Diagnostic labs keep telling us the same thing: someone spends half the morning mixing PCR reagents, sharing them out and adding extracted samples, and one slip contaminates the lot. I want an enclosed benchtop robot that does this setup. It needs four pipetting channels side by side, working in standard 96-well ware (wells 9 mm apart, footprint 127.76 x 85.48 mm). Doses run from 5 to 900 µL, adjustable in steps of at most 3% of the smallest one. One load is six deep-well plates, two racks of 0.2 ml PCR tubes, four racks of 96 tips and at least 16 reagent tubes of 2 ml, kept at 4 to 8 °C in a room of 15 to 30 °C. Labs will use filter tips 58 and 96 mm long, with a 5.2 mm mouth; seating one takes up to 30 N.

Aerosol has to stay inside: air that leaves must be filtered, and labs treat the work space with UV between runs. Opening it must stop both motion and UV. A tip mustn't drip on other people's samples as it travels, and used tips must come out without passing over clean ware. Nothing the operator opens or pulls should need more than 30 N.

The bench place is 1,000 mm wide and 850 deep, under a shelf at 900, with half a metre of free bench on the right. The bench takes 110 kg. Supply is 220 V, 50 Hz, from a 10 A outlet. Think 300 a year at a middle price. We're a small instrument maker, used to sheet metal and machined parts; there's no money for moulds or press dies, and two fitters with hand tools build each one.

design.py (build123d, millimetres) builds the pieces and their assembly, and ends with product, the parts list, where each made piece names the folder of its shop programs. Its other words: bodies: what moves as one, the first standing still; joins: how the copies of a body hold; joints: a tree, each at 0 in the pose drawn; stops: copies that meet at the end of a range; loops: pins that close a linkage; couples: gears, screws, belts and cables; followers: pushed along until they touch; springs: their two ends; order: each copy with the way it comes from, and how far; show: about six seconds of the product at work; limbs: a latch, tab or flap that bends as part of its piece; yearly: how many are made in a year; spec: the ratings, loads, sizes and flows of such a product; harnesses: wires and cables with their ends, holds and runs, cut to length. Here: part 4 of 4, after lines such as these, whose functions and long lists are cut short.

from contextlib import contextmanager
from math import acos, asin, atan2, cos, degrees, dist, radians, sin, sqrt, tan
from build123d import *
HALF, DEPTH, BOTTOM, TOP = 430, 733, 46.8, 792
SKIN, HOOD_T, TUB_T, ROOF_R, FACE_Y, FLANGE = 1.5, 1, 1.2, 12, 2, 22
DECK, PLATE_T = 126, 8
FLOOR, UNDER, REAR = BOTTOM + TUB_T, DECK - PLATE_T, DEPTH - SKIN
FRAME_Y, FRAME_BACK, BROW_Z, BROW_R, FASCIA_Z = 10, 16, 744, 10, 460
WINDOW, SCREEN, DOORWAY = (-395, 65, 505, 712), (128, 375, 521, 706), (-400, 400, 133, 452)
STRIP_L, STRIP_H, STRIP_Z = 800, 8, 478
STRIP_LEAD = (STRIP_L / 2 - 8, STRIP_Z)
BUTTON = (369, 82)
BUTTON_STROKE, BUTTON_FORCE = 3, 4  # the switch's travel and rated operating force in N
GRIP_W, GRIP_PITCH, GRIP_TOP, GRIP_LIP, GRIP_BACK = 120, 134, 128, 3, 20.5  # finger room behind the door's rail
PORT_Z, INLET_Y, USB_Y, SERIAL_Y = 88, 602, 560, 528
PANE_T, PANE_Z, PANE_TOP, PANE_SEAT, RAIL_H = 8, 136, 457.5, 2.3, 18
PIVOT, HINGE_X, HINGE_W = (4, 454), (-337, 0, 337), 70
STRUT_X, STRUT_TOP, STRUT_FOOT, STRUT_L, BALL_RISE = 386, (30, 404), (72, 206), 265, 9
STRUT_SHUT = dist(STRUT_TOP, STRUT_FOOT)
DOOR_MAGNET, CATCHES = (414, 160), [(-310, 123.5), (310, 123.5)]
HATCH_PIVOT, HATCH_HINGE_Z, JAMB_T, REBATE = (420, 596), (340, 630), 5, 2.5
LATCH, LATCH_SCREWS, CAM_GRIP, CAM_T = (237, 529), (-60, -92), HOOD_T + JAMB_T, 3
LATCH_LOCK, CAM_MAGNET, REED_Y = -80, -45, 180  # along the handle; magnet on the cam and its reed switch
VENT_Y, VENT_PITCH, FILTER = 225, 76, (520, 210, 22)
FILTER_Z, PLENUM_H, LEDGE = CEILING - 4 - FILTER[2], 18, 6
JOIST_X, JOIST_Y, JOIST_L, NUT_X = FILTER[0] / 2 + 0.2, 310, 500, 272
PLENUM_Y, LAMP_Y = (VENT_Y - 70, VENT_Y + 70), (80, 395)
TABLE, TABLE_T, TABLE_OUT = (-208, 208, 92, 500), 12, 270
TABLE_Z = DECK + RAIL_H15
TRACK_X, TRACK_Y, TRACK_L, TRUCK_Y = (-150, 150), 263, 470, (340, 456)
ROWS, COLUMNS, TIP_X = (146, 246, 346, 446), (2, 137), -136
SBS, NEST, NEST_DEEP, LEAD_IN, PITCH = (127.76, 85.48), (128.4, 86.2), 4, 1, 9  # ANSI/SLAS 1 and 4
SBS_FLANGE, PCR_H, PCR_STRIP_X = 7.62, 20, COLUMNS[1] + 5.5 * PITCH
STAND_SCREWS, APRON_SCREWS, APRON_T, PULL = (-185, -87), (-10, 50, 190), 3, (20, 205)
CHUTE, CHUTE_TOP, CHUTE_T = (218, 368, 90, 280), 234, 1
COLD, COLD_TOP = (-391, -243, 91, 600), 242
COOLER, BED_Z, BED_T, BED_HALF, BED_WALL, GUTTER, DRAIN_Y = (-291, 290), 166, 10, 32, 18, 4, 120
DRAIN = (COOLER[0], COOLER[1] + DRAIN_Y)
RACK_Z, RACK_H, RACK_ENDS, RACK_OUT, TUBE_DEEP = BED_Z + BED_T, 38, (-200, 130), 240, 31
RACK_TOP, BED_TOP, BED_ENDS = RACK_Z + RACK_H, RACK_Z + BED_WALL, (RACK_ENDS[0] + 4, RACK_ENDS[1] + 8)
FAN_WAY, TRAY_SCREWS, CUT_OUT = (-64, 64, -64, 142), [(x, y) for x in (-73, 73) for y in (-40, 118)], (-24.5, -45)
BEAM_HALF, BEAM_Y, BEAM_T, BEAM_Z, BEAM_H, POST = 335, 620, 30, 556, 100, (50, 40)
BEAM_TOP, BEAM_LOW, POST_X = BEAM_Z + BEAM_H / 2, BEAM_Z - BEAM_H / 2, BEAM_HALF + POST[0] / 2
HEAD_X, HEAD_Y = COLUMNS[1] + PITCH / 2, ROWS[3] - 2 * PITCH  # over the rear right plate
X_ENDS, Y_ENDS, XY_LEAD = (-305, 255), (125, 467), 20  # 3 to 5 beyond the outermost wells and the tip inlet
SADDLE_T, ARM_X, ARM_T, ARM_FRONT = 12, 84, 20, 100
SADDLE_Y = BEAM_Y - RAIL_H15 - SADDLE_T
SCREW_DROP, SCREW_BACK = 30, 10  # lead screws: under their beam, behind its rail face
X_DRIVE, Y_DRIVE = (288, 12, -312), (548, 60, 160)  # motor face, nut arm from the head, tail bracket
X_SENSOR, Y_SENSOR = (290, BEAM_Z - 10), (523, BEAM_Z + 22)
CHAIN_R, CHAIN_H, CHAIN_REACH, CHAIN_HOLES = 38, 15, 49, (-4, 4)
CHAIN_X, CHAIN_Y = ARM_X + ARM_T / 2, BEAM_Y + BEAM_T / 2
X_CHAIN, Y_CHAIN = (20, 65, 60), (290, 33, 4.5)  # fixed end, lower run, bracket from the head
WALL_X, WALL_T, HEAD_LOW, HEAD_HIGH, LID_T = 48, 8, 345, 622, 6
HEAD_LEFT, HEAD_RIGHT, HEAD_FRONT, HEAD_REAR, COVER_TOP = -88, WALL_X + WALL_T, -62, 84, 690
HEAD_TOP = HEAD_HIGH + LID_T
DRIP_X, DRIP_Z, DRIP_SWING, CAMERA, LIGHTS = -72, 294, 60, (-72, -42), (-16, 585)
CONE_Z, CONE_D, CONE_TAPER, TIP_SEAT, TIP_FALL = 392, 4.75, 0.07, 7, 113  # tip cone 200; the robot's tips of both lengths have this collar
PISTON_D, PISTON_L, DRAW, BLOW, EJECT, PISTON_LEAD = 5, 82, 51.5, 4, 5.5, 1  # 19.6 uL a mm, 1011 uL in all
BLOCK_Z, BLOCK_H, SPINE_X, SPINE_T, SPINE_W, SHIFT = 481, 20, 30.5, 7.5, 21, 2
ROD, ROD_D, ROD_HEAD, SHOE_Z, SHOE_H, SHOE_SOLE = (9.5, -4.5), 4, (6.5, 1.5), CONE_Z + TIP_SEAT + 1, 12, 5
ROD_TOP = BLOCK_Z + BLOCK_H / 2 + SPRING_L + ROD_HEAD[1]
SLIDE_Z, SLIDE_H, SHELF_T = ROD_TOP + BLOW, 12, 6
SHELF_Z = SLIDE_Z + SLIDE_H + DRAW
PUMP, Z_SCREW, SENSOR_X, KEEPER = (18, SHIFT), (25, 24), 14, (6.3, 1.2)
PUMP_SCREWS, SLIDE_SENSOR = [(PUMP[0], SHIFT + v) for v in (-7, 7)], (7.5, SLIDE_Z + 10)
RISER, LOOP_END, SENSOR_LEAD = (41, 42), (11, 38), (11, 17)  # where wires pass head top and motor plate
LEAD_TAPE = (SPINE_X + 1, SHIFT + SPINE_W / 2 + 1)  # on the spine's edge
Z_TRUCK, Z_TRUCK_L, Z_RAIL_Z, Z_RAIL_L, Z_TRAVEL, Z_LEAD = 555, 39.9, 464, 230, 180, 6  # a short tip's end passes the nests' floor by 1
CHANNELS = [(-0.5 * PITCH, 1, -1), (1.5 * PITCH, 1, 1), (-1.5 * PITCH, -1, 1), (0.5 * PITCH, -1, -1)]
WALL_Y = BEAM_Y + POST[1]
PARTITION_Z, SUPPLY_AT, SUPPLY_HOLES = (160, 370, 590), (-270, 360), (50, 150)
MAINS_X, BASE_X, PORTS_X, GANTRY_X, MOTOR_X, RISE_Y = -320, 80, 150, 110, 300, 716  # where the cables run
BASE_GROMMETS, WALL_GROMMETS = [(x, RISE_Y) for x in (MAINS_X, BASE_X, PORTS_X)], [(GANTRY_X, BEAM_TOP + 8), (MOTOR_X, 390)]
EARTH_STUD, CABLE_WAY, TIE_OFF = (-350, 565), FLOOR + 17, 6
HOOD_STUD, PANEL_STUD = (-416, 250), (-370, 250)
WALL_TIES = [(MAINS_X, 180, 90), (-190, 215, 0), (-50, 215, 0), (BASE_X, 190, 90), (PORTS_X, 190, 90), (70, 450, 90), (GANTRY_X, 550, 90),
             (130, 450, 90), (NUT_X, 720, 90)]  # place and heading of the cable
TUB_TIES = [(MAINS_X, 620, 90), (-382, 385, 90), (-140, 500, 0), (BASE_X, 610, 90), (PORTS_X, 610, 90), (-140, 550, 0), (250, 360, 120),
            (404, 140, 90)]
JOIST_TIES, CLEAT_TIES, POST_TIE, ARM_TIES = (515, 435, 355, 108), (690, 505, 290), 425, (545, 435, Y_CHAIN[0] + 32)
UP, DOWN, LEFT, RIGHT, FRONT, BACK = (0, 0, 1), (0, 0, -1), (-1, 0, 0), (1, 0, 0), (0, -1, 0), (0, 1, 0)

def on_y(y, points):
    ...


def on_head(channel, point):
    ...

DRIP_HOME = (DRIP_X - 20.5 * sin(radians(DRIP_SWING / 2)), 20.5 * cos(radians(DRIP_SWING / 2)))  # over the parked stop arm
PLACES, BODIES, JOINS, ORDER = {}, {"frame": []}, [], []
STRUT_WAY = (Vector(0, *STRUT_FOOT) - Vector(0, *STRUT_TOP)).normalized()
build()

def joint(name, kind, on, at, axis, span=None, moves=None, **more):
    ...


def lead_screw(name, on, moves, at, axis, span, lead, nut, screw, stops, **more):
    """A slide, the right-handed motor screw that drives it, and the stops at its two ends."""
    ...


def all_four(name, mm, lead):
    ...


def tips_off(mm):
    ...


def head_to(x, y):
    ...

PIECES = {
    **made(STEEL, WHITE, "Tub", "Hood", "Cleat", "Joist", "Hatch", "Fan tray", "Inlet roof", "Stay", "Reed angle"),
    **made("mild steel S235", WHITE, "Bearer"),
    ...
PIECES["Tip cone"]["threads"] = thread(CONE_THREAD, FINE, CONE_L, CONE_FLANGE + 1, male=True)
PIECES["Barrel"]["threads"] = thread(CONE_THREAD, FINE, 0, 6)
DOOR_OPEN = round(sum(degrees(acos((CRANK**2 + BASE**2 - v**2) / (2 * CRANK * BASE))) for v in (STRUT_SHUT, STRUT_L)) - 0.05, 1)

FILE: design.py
JOINTS = [
    joint("door", "hinge", "frame", (0, *PIVOT), LEFT, (0, DOOR_OPEN), holds_by=["Strut tube-1", "Strut rod-1"]),
    joint("hatch", "hinge", "frame", (*HATCH_PIVOT, HATCH_HINGE_Z[0]), UP, (0, 90), after={"latch": 90}, lifts_off=True,
          holds_by=["Latch cam-1", "Hatch frame-1"]),
    joint("latch", "hinge", "hatch", (HALF, *LATCH), LEFT, (0, 90), holds_by=["Latch cam-1", "Hatch frame-1"]),  # pressed on by the gasket
    joint("button", "slide", "frame", (BUTTON[0], 0, BUTTON[1]), BACK, (0, BUTTON_STROKE)),
    joint("platform", "slide", "frame", (0, TRUCK_Y[0], TABLE_Z), FRONT, (0, TABLE_OUT), after={"door": DOOR_OPEN},
          holds_by=["Magnet-3", "Magnet-4"]),
    joint("reagents", "slide", "frame", (*COOLER, RACK_Z), FRONT, (0, RACK_OUT), after={"door": DOOR_OPEN}, holds_by=["Magnet-1", "Magnet-2"]),
    joint("bin", "slide", "frame", (CHUTE[0], CHUTE[3], DECK), BACK, (0, 190), loose=True),  # then lifted out by the hatch
]
COUPLES, FOLLOWERS, SPRINGS, LOOPS = [], [], [], []
LIMBS = [{"name": "drawer hook", "of": "Drawer hook-1", "box": [(-5, 20, 5), (5, 96, 21)], "at": (COOLER[0], COOLER[1] + 96, RACK_TOP + 8.5),
          "axis": RIGHT, "range": (0, 3), "after": {"door": DOOR_OPEN, "reagents": RACK_OUT - 2}}]
STOPS = [{"joint": name, "at": end, "between": pair} for name, end, *pair in (
    ("door", DOOR_OPEN, "Strut tube-1", "Strut rod-1"), ("hatch", 90, "Hatch hinge arm-1", "Hatch hinge pin-1"),
    ("platform", 0, "Platform-1", "Catch block-1"), ("platform", TABLE_OUT, "Carriage-3", "Bumper-1"),
    ("reagents", 0, "Reagent holder-1", "Cold bed-1"), ("reagents", RACK_OUT, "drawer hook", "Cold cover-1"),
    ("drip plate", 0, "Drip set screw-1", "Drip stop pin-1"), ("drip plate", DRIP_SWING, "Drip set screw-1", "Drip stop pin-2"))]
for n, s in ((1, -1), (2, 1)):  # a rod's range is the part of its 100 mm stroke that the door uses
    JOINTS += [joint(f"strut tube {n}", "hinge", "door", (s * STRUT_X, *STRUT_TOP), RIGHT),
               joint(f"strut rod {n}", "slide", f"strut tube {n}", (s * STRUT_X, *STRUT_FOOT), STRUT_WAY, (-3, STRUT_L - STRUT_SHUT))]
    LOOPS.append({"between": [f"strut rod {n}", "frame"], "at": (s * STRUT_X, *STRUT_FOOT), "axis": RIGHT})
lead_screw("x", "frame", "arm", (HEAD_X, BEAM_Y + SCREW_BACK, BEAM_LOW - SCREW_DROP), RIGHT, [v - HEAD_X for v in X_ENDS], XY_LEAD,
           "Drive nut-1", "X screw-1", [("Carriage-6", "Bumper-3"), ("Carriage-6", "Bumper-4")])
lead_screw("y", "arm", "head", (HEAD_X + ARM_X + SCREW_BACK, HEAD_Y, BEAM_LOW - SCREW_DROP), BACK, [v - HEAD_Y for v in Y_ENDS], XY_LEAD,
           "Drive nut-2", "Y screw-1", [("Carriage-7", "Bumper-5"), ("Carriage-7", "Bumper-6")])
JOINTS.append(joint("drip plate", "hinge", "head", (HEAD_X + DRIP_X, HEAD_Y, HEAD_LOW), DOWN, (0, DRIP_SWING)))


def on_channel(n, point, z):
    x, y = on_head(CHANNELS[n - 1], point)
    return HEAD_X + x, HEAD_Y + y, z


for n in (1, 2, 3, 4):
    lower = 2 if n < 3 else 4
    # The Z screws don't lock themselves: with the power off, the motors' detent torque holds the channels up
    lead_screw(f"z {n}", "head", f"channel {n}", on_channel(n, Z_SCREW, SHELF_Z), UP, (-Z_TRAVEL, 0), Z_LEAD, f"Z nut-{n}", f"Z screw-{n}",
               [(f"Z carriage-{n}", f"Cap screw M4x6-{k}") for k in (lower, lower - 1)])
    lead_screw(f"piston {n}", f"channel {n}", f"piston {n}", on_channel(n, PUMP, SLIDE_Z), UP, (-BLOW - EJECT, DRAW), PISTON_LEAD,
               f"Dosing nut-{n}", f"Piston screw-{n}", [(f"Piston slide-{n}", f"{stop}-{n}") for stop in ("Cap screw M3x5", "Motor plate")],
               after={f"tip {n}": TIP_SEAT})
    JOINTS.append(joint(f"tip {n}", "slide", f"channel {n}", on_channel(n, (0, 0), CONE_Z), DOWN, (0, TIP_FALL), comes_out=True,
                        holds_by=[f"Tip-{n}", f"Tip cone-{n}"]))
    JOINTS.append(joint(f"ejector {n}", "slide", f"channel {n}", on_channel(n, ROD, BLOCK_Z), UP, (-EJECT, 0)))
    STOPS.append({"joint": f"ejector {n}", "at": 0, "between": [f"Ejector shoe-{n}", f"Tip cone-{n}"]})
    FOLLOWERS.append({"joint": f"ejector {n}", "between": [f"Ejector rod-{n}", f"Piston slide-{n}"], "toward": 1})
    SPRINGS.append({"copy": f"Ejector spring-{n}", "from": [f"channel {n}", on_channel(n, ROD, BLOCK_Z + BLOCK_H / 2)],
                    "to": [f"ejector {n}", on_channel(n, ROD, ROD_TOP - ROD_HEAD[1])]})


# ---- Wiring
def plug(board, number, **more):
    return {"board": f"{board} board-1", "ref": f"J{number}", "fitted_in_place": True, **more}


def leads(on, at, out, by="lead", **more):
    return {"on": on, "by": by, "at": at, "out": out, **more}


def tie(on, at, along):
    return {"tie": on, "at": at, "along": along}


def wall_tie(k, after="@partition"):
    x, z, angle = WALL_TIES[k]
    return {**tie("Partition-1", (x, WALL_Y + SKIN + TIE_OFF, z), UP if angle else RIGHT), "after": after}


def tub_tie(k):
    x, y, angle = TUB_TIES[k]
    return tie("Tub-1", (x, y, FLOOR + TIE_OFF), Vector(RIGHT).rotate(Axis.Z, angle))


def on_arm(x, y, z):
    return HEAD_X + x, y, z


def in_head(x, y, z):
    return HEAD_X + x, HEAD_Y + y, z


def down_to_tub(x):
    """Through the grommets of base plate and rear bearer."""
    return [(x, RISE_Y - 4, DECK + 20), (x, RISE_Y, DECK), (x, RISE_Y, CABLE_WAY + 14), (x, RISE_Y - 16, CABLE_WAY), (x, WALL_Y, CABLE_WAY)]


def up_to_cooler(y):
    """Along the heat sink's side and up into the base plate's window."""
    return [(TUB_TIES[1][0], 365, FLOOR + TIE_OFF), (COOLER_X, 335, 80), *[(COOLER_X, COOLER[1] + y, z) for z in (95, UNDER + 2)]]


def on_sink(x, y):
    return COOLER[0] + x, COOLER[1] + y, UNDER + 2


def cooler_link(net, length, x, *ends):
    """A short wire that puts two of the cooler's parts in series."""
    return {"name": f"{net.title()} link", "after": "Thermistor-1",
            "ends": {name: leads(part, on_sink(*at), LEFT) for name, (part, at) in zip("ab", ends)},
            "runs": [{"via": ["a", length, *[on_sink(x, at[1]) for _, at in ends], "b"], "dressed": True}],
            "wires": [[net, "a.1", "b.1", "AWG22 orange", 2.5]]}


def colour(net, k):
    supplies = {"GND": "black", "VIN": "red", "+24V": "red", "AUX": "red", "UV": "red", "+5V": "orange"}
    return supplies.get(net, ("yellow", "white", "grey", "violet")[k % 4])


def cable(first, end, size, amps, nets, start="plug", **more):
    """A jacketed cable whose cores take the pins from the first on."""
    cores = [[net, str(first + k), str(k + 1), colour(net, k), amps] for k, net in enumerate(nets.split())]
    return {"kind": f"{len(cores)}x{size} cable", "from": start, "to": end, "cores": cores, **more}


def wires(first, end, size, amps, nets):
    return [[net, f"plug.{first + k}", f"{end}.{k + 1}", f"{size} {colour(net, k)}", amps] for k, net in enumerate(nets.split())]


def windings(name):
    return f"{name}_1B {name}_1A {name}_2A {name}_2B"

def channel_harness(n, length, way, reach, over):
    side, across = CHANNELS[n - 1][1], CHANNELS[n - 1][1] * CHANNELS[n - 1][2]
    return {"name": f"Channel {n}", "after": "Head board-1",
            "ends": {"plug": plug("Head", n, keyed="numbered, and by length"),
                     "z": leads(f"Z motor-{n}", on_channel(n, (39, 30), HEAD_TOP + 44), (side, 0, 0)),
                     "piston": leads(f"Piston motor-{n}", on_channel(n, (14, 12), SHELF_Z + 36), (0, across, 0), "solder"),
                     "air": leads(f"Pressure sensor-{n}", on_channel(n, (SENSOR_X, 20), BLOCK_Z + 5), UP, "solder"),
                     "zero": leads(f"Slide sensor-{n}", on_channel(n, (SPINE_X - 3, SHIFT + SLIDE_SENSOR[0]), SLIDE_SENSOR[1] + 7), UP, "solder",
                                   pitch=1.5)},
            "holds": {"top": {"by": f"Cable grip-{n + 4}", "at": on_channel(n, RISER, HEAD_TOP - 3), "along": UP},
                      "plate": {"by": f"Cable grip-{n}", "at": on_channel(n, LOOP_END, SHELF_Z + SHELF_T / 2), "along": UP},
                      # keeps the home sensor's lead clear of the slide
                      "spine": {"by": "tape", "on": f"Spine-{n}", "at": on_channel(n, LEAD_TAPE, SHELF_Z - 27), "along": UP}},
            "runs": [["plug", length, *[in_head(*p) for p in way], "top"],
                     ["plug", reach, *[in_head(*p) for p in over], on_channel(n, (54, 30), HEAD_TOP + 52), "z"],
                     ["top", 283, on_channel(n, RISER, 490), on_channel(n, (26, 40), 473), on_channel(n, LOOP_END, 490), "plate"],
                     ["plate", 51, on_channel(n, (12, 30), SHELF_Z + 33), "piston"],
                     ["plate", 132, on_channel(n, LOOP_END, SHELF_Z + 16), *[on_channel(n, SENSOR_LEAD, SHELF_Z + v) for v in (16, 2, -30)], "air"],
                     ["plate", 85, on_channel(n, LOOP_END, SHELF_Z + 16), *[on_channel(n, SENSOR_LEAD, SHELF_Z + v) for v in (16, 2, -4)],
                      on_channel(n, (22, 17), SHELF_Z - 14), "spine", 21, "zero"]],
            "cables": [cable(1, "z", "0.08", 0.7, windings(f"Z{n}"), d=2.3),
                       cable(5, "piston", "0.05 flex", 0.6, windings(f"P{n}"), d=1.9), cable(9, "air", "0.05 flex", 0.01, f"+5V AIR{n} GND", d=1.7),
                       cable(12, "zero", "0.05 flex", 0.01, f"AUX P{n}_HOME GND", d=1.7)]}


TERMINAL_Y, TERMINAL_Z, COOLER_X = WALL_Y + 15, SUPPLY_AT[1] - 107.5, COOLER[0] - 62
CHAIN_LOW, CHAIN_HIGH = BEAM_TOP + 8.5, BEAM_TOP + 2 * CHAIN_R + CHAIN_H + 7
HARNESSES = [  # mains, base and ports are laid in the open tub; their tails are drawn through the base plate as it goes on
    {"name": "Mains", "after": "Serial socket-1",
     "ends": {"inlet": leads("Mains inlet-1", (22.5 - HALF, INLET_Y + 10, PORT_Z), RIGHT, "spade 4.8", row=FRONT, pitch=8),
              "earth": leads("Earth stud-1", (*EARTH_STUD, FLOOR + 3.7), BACK, "ring M4", row=UP),
              "hood": leads("Earth stud-2", *on_y(REAR - HOOD_T - 3.7, [HOOD_STUD]), DOWN, "ring M4", row=FRONT, after="@hood"),
              "panel": leads("Earth stud-3", *on_y(REAR - 3.7, [PANEL_STUD]), DOWN, "ring M4", row=FRONT),
              "supply": leads("Power supply-1", (SUPPLY_AT[0] - 39, TERMINAL_Y, TERMINAL_Z), DOWN, "ferrule", row=RIGHT, pitch=9.5, after="@partition")},
     "holds": {"wall": wall_tie(0), "tub": tub_tie(0)},
     "runs": [["supply", 75, "wall"], {"via": ["wall", 245, *down_to_tub(MAINS_X), "tub"], "cover": "sleeve"},
              ["tub", 110, (-335, 598, 70), "inlet"], ["tub", 60, "earth"],
              ["wall", 205, (-335, 678, 212), (-385, 700, 185), (-414, 722, 205), "hood"], ["hood", 190, (-393, 715, 165), "panel"]],
     "wires": [["L", "inlet.1", "supply.1", "1 mm2 brown", 1.2], ["N", "inlet.2", "supply.2", "1 mm2 blue", 1.2],
               ["PE", "inlet.3", "earth.1", "1 mm2 green-yellow"], ["PE", "earth.1", "supply.3", "1 mm2 green-yellow"],
               ["PE", "earth.1", "hood.1", "1 mm2 green-yellow"], ["PE", "hood.1", "panel.1", "1 mm2 green-yellow"]]},
    {"name": "Supply", "after": "@partition",
     "ends": {"plug": plug("Main", 1),
              "out": leads("Power supply-1", (SUPPLY_AT[0] + 15, TERMINAL_Y, TERMINAL_Z), DOWN, "ferrule", row=LEFT, pitch=9.5)},
     "holds": {"a": wall_tie(2), "b": wall_tie(1)},
     "runs": [["plug", 115, "a", 145, "b", 85, "out"]],
     "wires": wires(1, "out", "AWG16", 8, "VIN GND")},
    {"name": "Base", "after": "Serial socket-1",
     "ends": {"plug": plug("Main", 2, after="@partition"),
              "cold": leads("Peltier module-2", on_sink(-20, 35), LEFT, after="Thermistor-1"),
              "fan": leads("Fan-1", (COOLER[0], COOLER[1] + 59.5, FLOOR + 10), BACK),
              "probe": leads("Thermistor-1", (COOLER[0] - 20, COOLER[1], DECK + 10), LEFT, "solder", after="Thermistor-1"),
              "limit": leads("Thermal cut-out-1", on_sink(-48, CUT_OUT[1] - 1.5), LEFT, after="Thermistor-1"),
              "button": leads("Power button-1", (BUTTON[0], FACE_Y + 30, BUTTON[1]), BACK)},
     "holds": {"wall": wall_tie(3), "fork": tub_tie(3), "left": tub_tie(2), "cooler": tub_tie(1), "right": tub_tie(6), "front": tub_tie(7)},
     "runs": [["plug", 80, "wall"], {"via": ["wall", 260, *down_to_tub(BASE_X), "fork"], "cover": "braid"},
              {"via": ["fork", 280, "left", 310, (-340, 460, FLOOR + 10), "cooler"], "cover": "braid"}, ["cooler", 115, "fan"],
              {"via": ["fork", 320, "right", 285, "front", 145, (410, 60, 70), "button"], "cover": "sleeve"},
              *[{"via": ["cooler", length, *up_to_cooler(y), end], "dressed": True}
                for end, y, length in (("limit", CUT_OUT[1] - 1.5, 198), ("cold", 35, 152))],
              {"via": ["cooler", 188, *up_to_cooler(0), *[(COOLER[0] - 29, COOLER[1], z) for z in (UNDER + 2, DECK + 10)], "probe"], "dressed": True}],
     "wires": [["COLD", "plug.1", "limit.1", "AWG22 red", 2.5], ["COOL", "plug.2", "cold.1", "AWG22 violet", 2.5]],
     "cables": [cable(3, "fan", "0.14", 0.3, "AUX SINK_FAN"), cable(5, "probe", "0.08", 0.01, "NTC GND", d=1.8),
                cable(7, "button", "0.14", 0.05, "RUN GND AUX")]},
    cooler_link("SAFE", 45, -54, ("Thermal cut-out-1", (-48, CUT_OUT[1] + 1.5)), ("Peltier module-1", (-20, -35))),
    cooler_link("MID", 24, -25, ("Peltier module-1", (-20, -9)), ("Peltier module-2", (-20, 9))),
    {"name": "Ports", "after": "Serial socket-1",
     "ends": {"plug": plug("Main", 3, after="@partition"), "usb": leads("USB socket-1", (18.5 - HALF, USB_Y, PORT_Z), RIGHT),
              "serial": leads("Serial socket-1", (10.5 - HALF, SERIAL_Y, PORT_Z), RIGHT)},
     "holds": {"wall": wall_tie(4), "rear": tub_tie(4), "left": tub_tie(5)},
     "runs": [["plug", 80, "wall"], ["wall", 260, *down_to_tub(PORTS_X), "rear", 345, (PORTS_X - 30, 560, FLOOR + 14), "left"],
              ["left", 285, "usb"], ["left", 295, "serial"]],
     "cables": [cable(1, "usb", "0.08 screened", 0.01, "USB_P USB_N GND"), cable(4, "serial", "0.08", 0.01, "TXD RXD GND")]},
    {"name": "X axis", "after": "@partition",
     "ends": {"plug": plug("Main", 4), "motor": leads("X motor-1", (X_DRIVE[0] + 32, BEAM_Y + SCREW_BACK, BEAM_LOW - SCREW_DROP - 21.2), DOWN),
              "home": leads("Home sensor-1", (X_SENSOR[0] + 15, BEAM_Y - 5, X_SENSOR[1]), RIGHT)},
     "holds": {"post": tie("Tie mount-1", (BEAM_HALF - 7, CHAIN_Y, POST_TIE), UP)},
     "runs": [{"via": ["plug", 200, (MOTOR_X - 20, WALL_Y + 22, 385), *on_y(WALL_Y + 3, WALL_GROMMETS[1:]), (MOTOR_X + 14, CHAIN_Y + 3, 395), "post"],
               "cover": "braid"},
              ["post", 33, "motor"], {"via": ["post", 152, (332, BEAM_Y - 6, 450), (332, BEAM_Y - 6, X_SENSOR[1]), "home"], "dressed": True}],
     "wires": wires(1, "motor", "AWG24", 1.2, windings("X")), "cables": [cable(5, "home", "0.14", 0.01, "AUX X_HOME GND")]},
    {"name": "Gantry", "after": "@partition",
     "ends": {"plug": plug("Main", 5), "head": plug("Head", 5),
              "motor": leads("Y motor-1", on_arm(CHAIN_X + 21.2, Y_DRIVE[0] + 25, BEAM_LOW - SCREW_DROP), RIGHT),
              "home": leads("Home sensor-2", on_arm(ARM_X - 5, Y_SENSOR[0] + 15, Y_SENSOR[1]), BACK)},
     "holds": {"low": wall_tie(5), "high": wall_tie(6), "beam": tie("Tie mount-2", (X_CHAIN[0] + 32, CHAIN_Y, CHAIN_LOW), LEFT),
               "saddle": tie("Chain bracket-1", on_arm(X_CHAIN[2] - 13, CHAIN_Y, CHAIN_HIGH), LEFT),
               **{name: tie(f"Tie mount-{k + 3}", on_arm(CHAIN_X, ARM_TIES[k], CHAIN_LOW), FRONT) for k, name in enumerate(("fork", "mid", "arm"))},
               "top": tie("Chain bracket-2", in_head(CHAIN_X, Y_CHAIN[2] - 13, CHAIN_HIGH), FRONT)},
     "runs": [["plug", 54, "low"],
              {"via": ["low", 115, "high", 155, (GANTRY_X, WALL_Y + 24, BEAM_TOP - 12), *on_y(WALL_Y + 3, WALL_GROMMETS[:1]), "beam"], "cover": "braid"},
              {"via": ["beam", 459, "saddle"], "chain": True},
              ["saddle", 170, on_arm(CHAIN_X + 4, BEAM_Y + 2, 692), on_arm(CHAIN_X, SADDLE_Y - 6, 632), "fork", 115, "mid", 120, "arm"],
              {"via": ["arm", 356, "top"], "chain": True},
              ["top", 262, in_head(CHAIN_X - 25, 25, CHAIN_HIGH), in_head(-45, 29, CHAIN_HIGH), in_head(-66, 30, 670), "head"],
              ["fork", 225, *[on_arm(CHAIN_X + u, y, z) for u, y, z in ((18, 518, 617), (42, 528, 585), (52, 568, 495))], "motor"],
              ["fork", 110, *[on_arm(ARM_X + u, y, z) for u, y, z in ((0, 525, 616), (-14, 535, 612), (-12, 558, 600), (-7, 556, 581))], "home"]],
     "cables": [cable(1, "motor", "0.14 robot", 1.2, windings("Y")), cable(5, "home", "0.14 robot", 0.01, "AUX Y_HOME GND"),
                cable(8, "head", "0.14 robot", 1.7, "HEAD>+24V GND BUS_A BUS_B AUX")]},
    channel_harness(1, 265, [(-65, 11, 672), (-40, 2, 694), (20, -36, 694), (43, -48, 676)], 235, [(-65, 14, 672), (-35, 8, 694), (35, -26, 694)]),
    channel_harness(2, 205, [(-65, 49, 655), (-48, 64, 666), (22, 64, 668), (41, 57, 656)], 225, [(-66, 47, 675), (-40, 44, 694), (35, 40, 694)]),
    channel_harness(3, 120, [(-66, -31, 652), (-56, -46, 666), (-43, -55, 656)], 100, [(-68, -31, 660)]),
    channel_harness(4, 120, [(-66, 70, 650), (-54, 58, 665), (-42, 48, 655)], 110, [(-70, 57, 660)]),
    {"name": "Z homes", "after": "Head board-1",
     "ends": {"plug": plug("Head", 8), **{f"z{n}": leads(f"Barrel sensor-{n + 1}", on_channel(n, PUMP, HEAD_TOP + 17.5), UP) for n in (1, 2, 3, 4)}},
     "runs": [["plug", length, in_head(-64, -9, 650), in_head(-45, -8, 668), f"z{n}"] for n, length in enumerate((145, 150, 110, 115), 1)],
     "cables": [cable(3 * n - 2, f"z{n}", "0.05 flex", 0.01, f"AUX Z{n}_HOME GND", d=1.7) for n in (1, 2, 3, 4)]},
    {"name": "Head floor", "after": "Head board-1",
     "ends": {"plug": plug("Head", 7), "motor": leads("Drip motor-1", in_head(DRIP_X, 0, HEAD_LOW + 30), UP),
              "camera": leads("Camera-1", in_head(*CAMERA, HEAD_LOW - LID_T - 2), UP, "solder"),
              "home": leads("Barrel sensor-1", in_head(*DRIP_HOME, HEAD_LOW + 17.5), UP)},
     "runs": [["plug", 100, "motor"], ["plug", 140, "camera"], ["plug", 120, "home"]],
     "wires": wires(1, "motor", "AWG26", 0.5, windings("DRIP")),
     "cables": [cable(5, "camera", "0.05 flex", 0.2, "+5V CAM_RX CAM_TX GND", d=1.9), cable(9, "home", "0.05 flex", 0.01, "AUX DRIP_HOME GND", d=1.7)]},
    {"name": "Lights", "after": "@head cover",
     "ends": {"plug": plug("Head", 6), "bar": leads("Channel lights-1", in_head(LIGHTS[0], HEAD_FRONT - SKIN, LIGHTS[1] + 80), BACK, row=UP)},
     "runs": [{"via": ["plug", 114, in_head(-65, -45.5, 665), in_head(-55, -56.5, 665), in_head(LIGHTS[0], -56.5, 665), "bar"], "dressed": True}],
     "wires": wires(1, "bar", "AWG28", 0.08, "+5V LIGHTS GND")},
    {"name": "Hood", "after": "Button screw M4x6-9",
     "ends": {"plug": plug("Main", 6, after="@hood"), "fan": leads("Fan-2", (59.5, VENT_Y, FILTER_Z - PLENUM_H - 10), RIGHT),
              "uv": leads("UV lamp-2", (232, LAMP_Y[1], FILTER_Z - 12), RIGHT), "uv2": leads("UV lamp-1", (232, LAMP_Y[0], FILTER_Z - 12), RIGHT),
              "hatch": leads("Door switch-1", (HALF - 20, REED_Y + 4, LATCH[1] + 14), UP),
              "door": leads("Door switch-2", (DOOR_MAGNET[0], FRAME_BACK + 4, DOOR_MAGNET[1] + 22), UP),
              "screen": leads("Panel computer-1", (SCREEN[1] + 12, FRAME_BACK + 18, 650), RIGHT),
              "strip": leads("LED strip-1", (STRIP_LEAD[0], FRAME_BACK + 5, STRIP_Z), BACK)},
     "holds": {"low": wall_tie(7, "@hood"), "high": wall_tie(8, "@hood"),
               **{f"roof{k}": tie("Joist-2", (NUT_X, y, FILTER_Z - TIE_OFF), FRONT) for k, y in enumerate(JOIST_TIES, 1)},
               **{f"side{k}": tie(f"Tie mount-{k + 5}", (HALF - 11.5, FRAME_BACK + 12.5, z), DOWN) for k, z in enumerate(CLEAT_TIES, 1)}},
     "runs": [["plug", 60, "low"], {"via": ["low", 325, "high", 205, (NUT_X, WALL_Y, 770), (NUT_X, BEAM_Y + 10, 772), "roof1"], "cover": "braid"},
              {"via": ["roof1", 85, "roof2", 90, "roof3", 260, "roof4", 235, (300, 60, 755), (400, 35, 745), "side1"], "cover": "spiral"},
              ["side1", 195, "side2", 225, "side3", 117, "door"], ["roof2", 65, "uv"], ["roof4", 60, "uv2"],
              {"via": ["roof3", 267, (NUT_X - 4, 336, 742), (80, VENT_Y, 741), "fan"], "dressed": True},
              ["side2", 225, (416, 36, 540), (414, 70, 568), (410, 168, 572), "hatch"], ["side1", 60, "screen"], ["side2", 78, (404, 46, 476), "strip"]],
     "cables": [cable(1, "fan", "0.14", 0.3, "AUX ROOF_FAN"), cable(3, "uv", "0.25", 1.8, "UV GND"), cable(1, "uv2", "0.14", 0.9, "UV GND", "uv"),
                cable(7, "screen", "0.14", 0.9, "AUX GND BUS_A BUS_B"), cable(11, "strip", "0.14", 0.3, "AUX STRIP GND"),
                # in series: the door's contact lies between its terminals 1 and 3, and 2 only passes the return on
                cable(5, "door", "0.14", 0.04, "AUX SHUT"), cable(2, "hatch", "0.14", 0.04, "SHUT LOOP", "door")]},
]


def act(name, moves, grip, at, by, *curve):
    return {"act": name, "joint": moves, "from": curve[0][0], "to": curve[-1][0], "grip": grip, "at": at, "hold": "Tub-1", "by": by,
            "curve": curve, "source": "worked"}


def loading(name, mate, place, *curve):
    return {"act": name, "mate": mate, "hold": place, "by": ["its weight"], "curve": curve, "source": "worked"}


ACTS = [
    act("key press", "button", "Power button cap-1", (BUTTON[0], 0, BUTTON[1]), [["Power button cap-1", "Power button-1"]],
        (0, 1.2), (1.7, BUTTON_FORCE), (2.5, 2.5), (BUTTON_STROKE, 5)),  # preload, contacts snap over, latch drops in, stop
    act("door", "door", "Door rail-1", (0, GRIP_LIP, PANE_Z - RAIL_H + 4), ["Strut tube-1", "Strut tube-2", "Door magnet-1", "Door magnet-2"],
        (0, 24), (1, 11), (12, 3), (30, -5), (60, -16), (DOOR_OPEN, -16)),
    act("drawer", "platform", "Platform pull-1", (PULL[0], TABLE[2] - 15, PULL[1]), ["Magnet-3", "Magnet-4", "grease"],
        (0, 24), (3, 9), (10, 4), (TABLE_OUT, 4)),
    loading("plate in nest", "SBS plate", "Platform-1", (0, 1), (NEST_DEEP, 1)),
    act("reagent drawer", "reagents", "Reagent front-1", (COOLER[0], COLD[2] - 23, COLD_TOP - 10), ["Magnet-1", "Magnet-2"],
        (0, 18), (3, 8), (10, 5), (150, 5), (RACK_OUT, 11)),
    loading("tube from hole", "tube 2", "Reagent holder-1", (0, 0.1), (TUBE_DEEP, 0.1)),
    act("press the drawer's hook", "drawer hook", "Drawer hook-1", (COOLER[0], COOLER[1] + 31, RACK_TOP + 10), ["Drawer hook-1"], (0, 0), (3, 1.8)),
    act("turn the hatch's handle", "latch", "Latch handle-1", (HALF + 8, LATCH[0], LATCH[1] - 70),
        [["Latch cam-1", "Hatch frame-1"], "the gasket's back pressure"], (0, 4), (25, 3), (45, 1), (90, 1)),
    act("swing the hatch open", "hatch", "Latch housing-1", (HALF + 4, LATCH[0], LATCH[1] - 100), ["grease"], (0, 2), (5, 1), (90, 1)),
    act("draw the bin back", "bin", "Waste bin-1", ((CHUTE[0] + CHUTE[1]) / 2, CHUTE[3] + 27, DECK + 90), ["its weight"], (0, 0.4), (190, 0.3)),
    # A hand strips only a stuck tip; in a run the shoe does it
    act("tip eject", "tip 1", "Tip-1", on_channel(1, (3.5, 0), CONE_Z + 3), [["Tip-1", "Tip cone-1"]], (0, 12), (0.6, 1), (TIP_SEAT, 0)),
]

product = {
    "name": "Enclosed four-channel PCR setup robot",
    "yearly": 300,
    "pieces": PIECES, "bodies": BODIES, "joins": JOINS, "joints": JOINTS, "stops": STOPS, "loops": LOOPS, "couples": COUPLES,
    "followers": FOLLOWERS, "limbs": LIMBS, "springs": SPRINGS, "order": ORDER, "harnesses": HARNESSES,
    "spec": {
        "size": [2 * HALF, DEPTH, TOP], "grams": 100000, "volts": 220, "watts": 200, "range_c": [4, 40],
        "wetted": [f"Tip-{n}" for n in (1, 2, 3, 4)], "meets": ["water", "ethanol"], "acts": ACTS,
        "mates": [["Platform-1", "SBS nest"], ["PCR holder-1", "SBS plate"], ["PCR holder-1", "wells 96"], ["Tip cone-1", "tip cone 200"],
                  ["Tip tray-2", "tip hole 200"], ["Tip tray-2", "pitch 9"], ["Reagent holder-1", "tube 2 hole"], ["PCR holder-1", "tube 0.2 hole"]],
        "work": [{"drive": f"{out} screw", "by": "motor", "out": out, "travel": travel, "newtons": newtons, "rated": rated}
                 for out, travel, newtons, rated in (("x", X_ENDS[1] - X_ENDS[0], 40, 420), ("y", Y_ENDS[1] - Y_ENDS[0], 25, 420),
                                                     ("z 1", Z_TRAVEL, 30, 120), ("piston 1", DRAW + BLOW, 35, 30))],
        "flows": [{"of": "air", "bar": 0.07, "in": on_channel(1, (0, 0), CONE_Z + 1), "out": on_channel(1, (SENSOR_X, 6), BLOCK_Z)},
                  {"of": "water", "bar": 0, "in": (COOLER[0], COOLER[1] + BED_ENDS[0] + 6, RACK_Z - 2), "out": (*DRAIN, BOTTOM + 21), "bore": 3.5}],
        "loads": [{"on": "Tip cone-1", "newtons": 30, "way": UP}, {"on": "Platform-1", "newtons": 120, "way": DOWN}],
    },
    "show": [
        {"light": True, "seconds": 0.3},
        {"move": all_four("z", -175, Z_LEAD), "seconds": 0.8},
        {"move": all_four("piston", 1, PISTON_LEAD), "seconds": 0.2},
        {"move": all_four("z", -120, Z_LEAD), "seconds": 0.3},
        {"move": head_to(PCR_STRIP_X, ROWS[0] + 2 * PITCH), "seconds": 1},
        {"move": all_four("z", -167, Z_LEAD), "seconds": 0.3},
        {"move": all_four("piston", -BLOW - 1, PISTON_LEAD), "seconds": 0.3},
        {"move": all_four("z", -100, Z_LEAD), "seconds": 0.4},
        {"move": head_to(CHUTE[0] + 32, ROWS[0] + 2 * PITCH), "seconds": 0.4},
        {"move": {**all_four("piston", -BLOW - EJECT, PISTON_LEAD), **tips_off(EJECT - 1)}, "seconds": 0.2},
        {"move": tips_off(TIP_FALL), "seconds": 0.2},
        {"move": {"door": DOOR_OPEN}, "seconds": 1},
        {"move": {"platform": TABLE_OUT}, "seconds": 1},
    ],
}
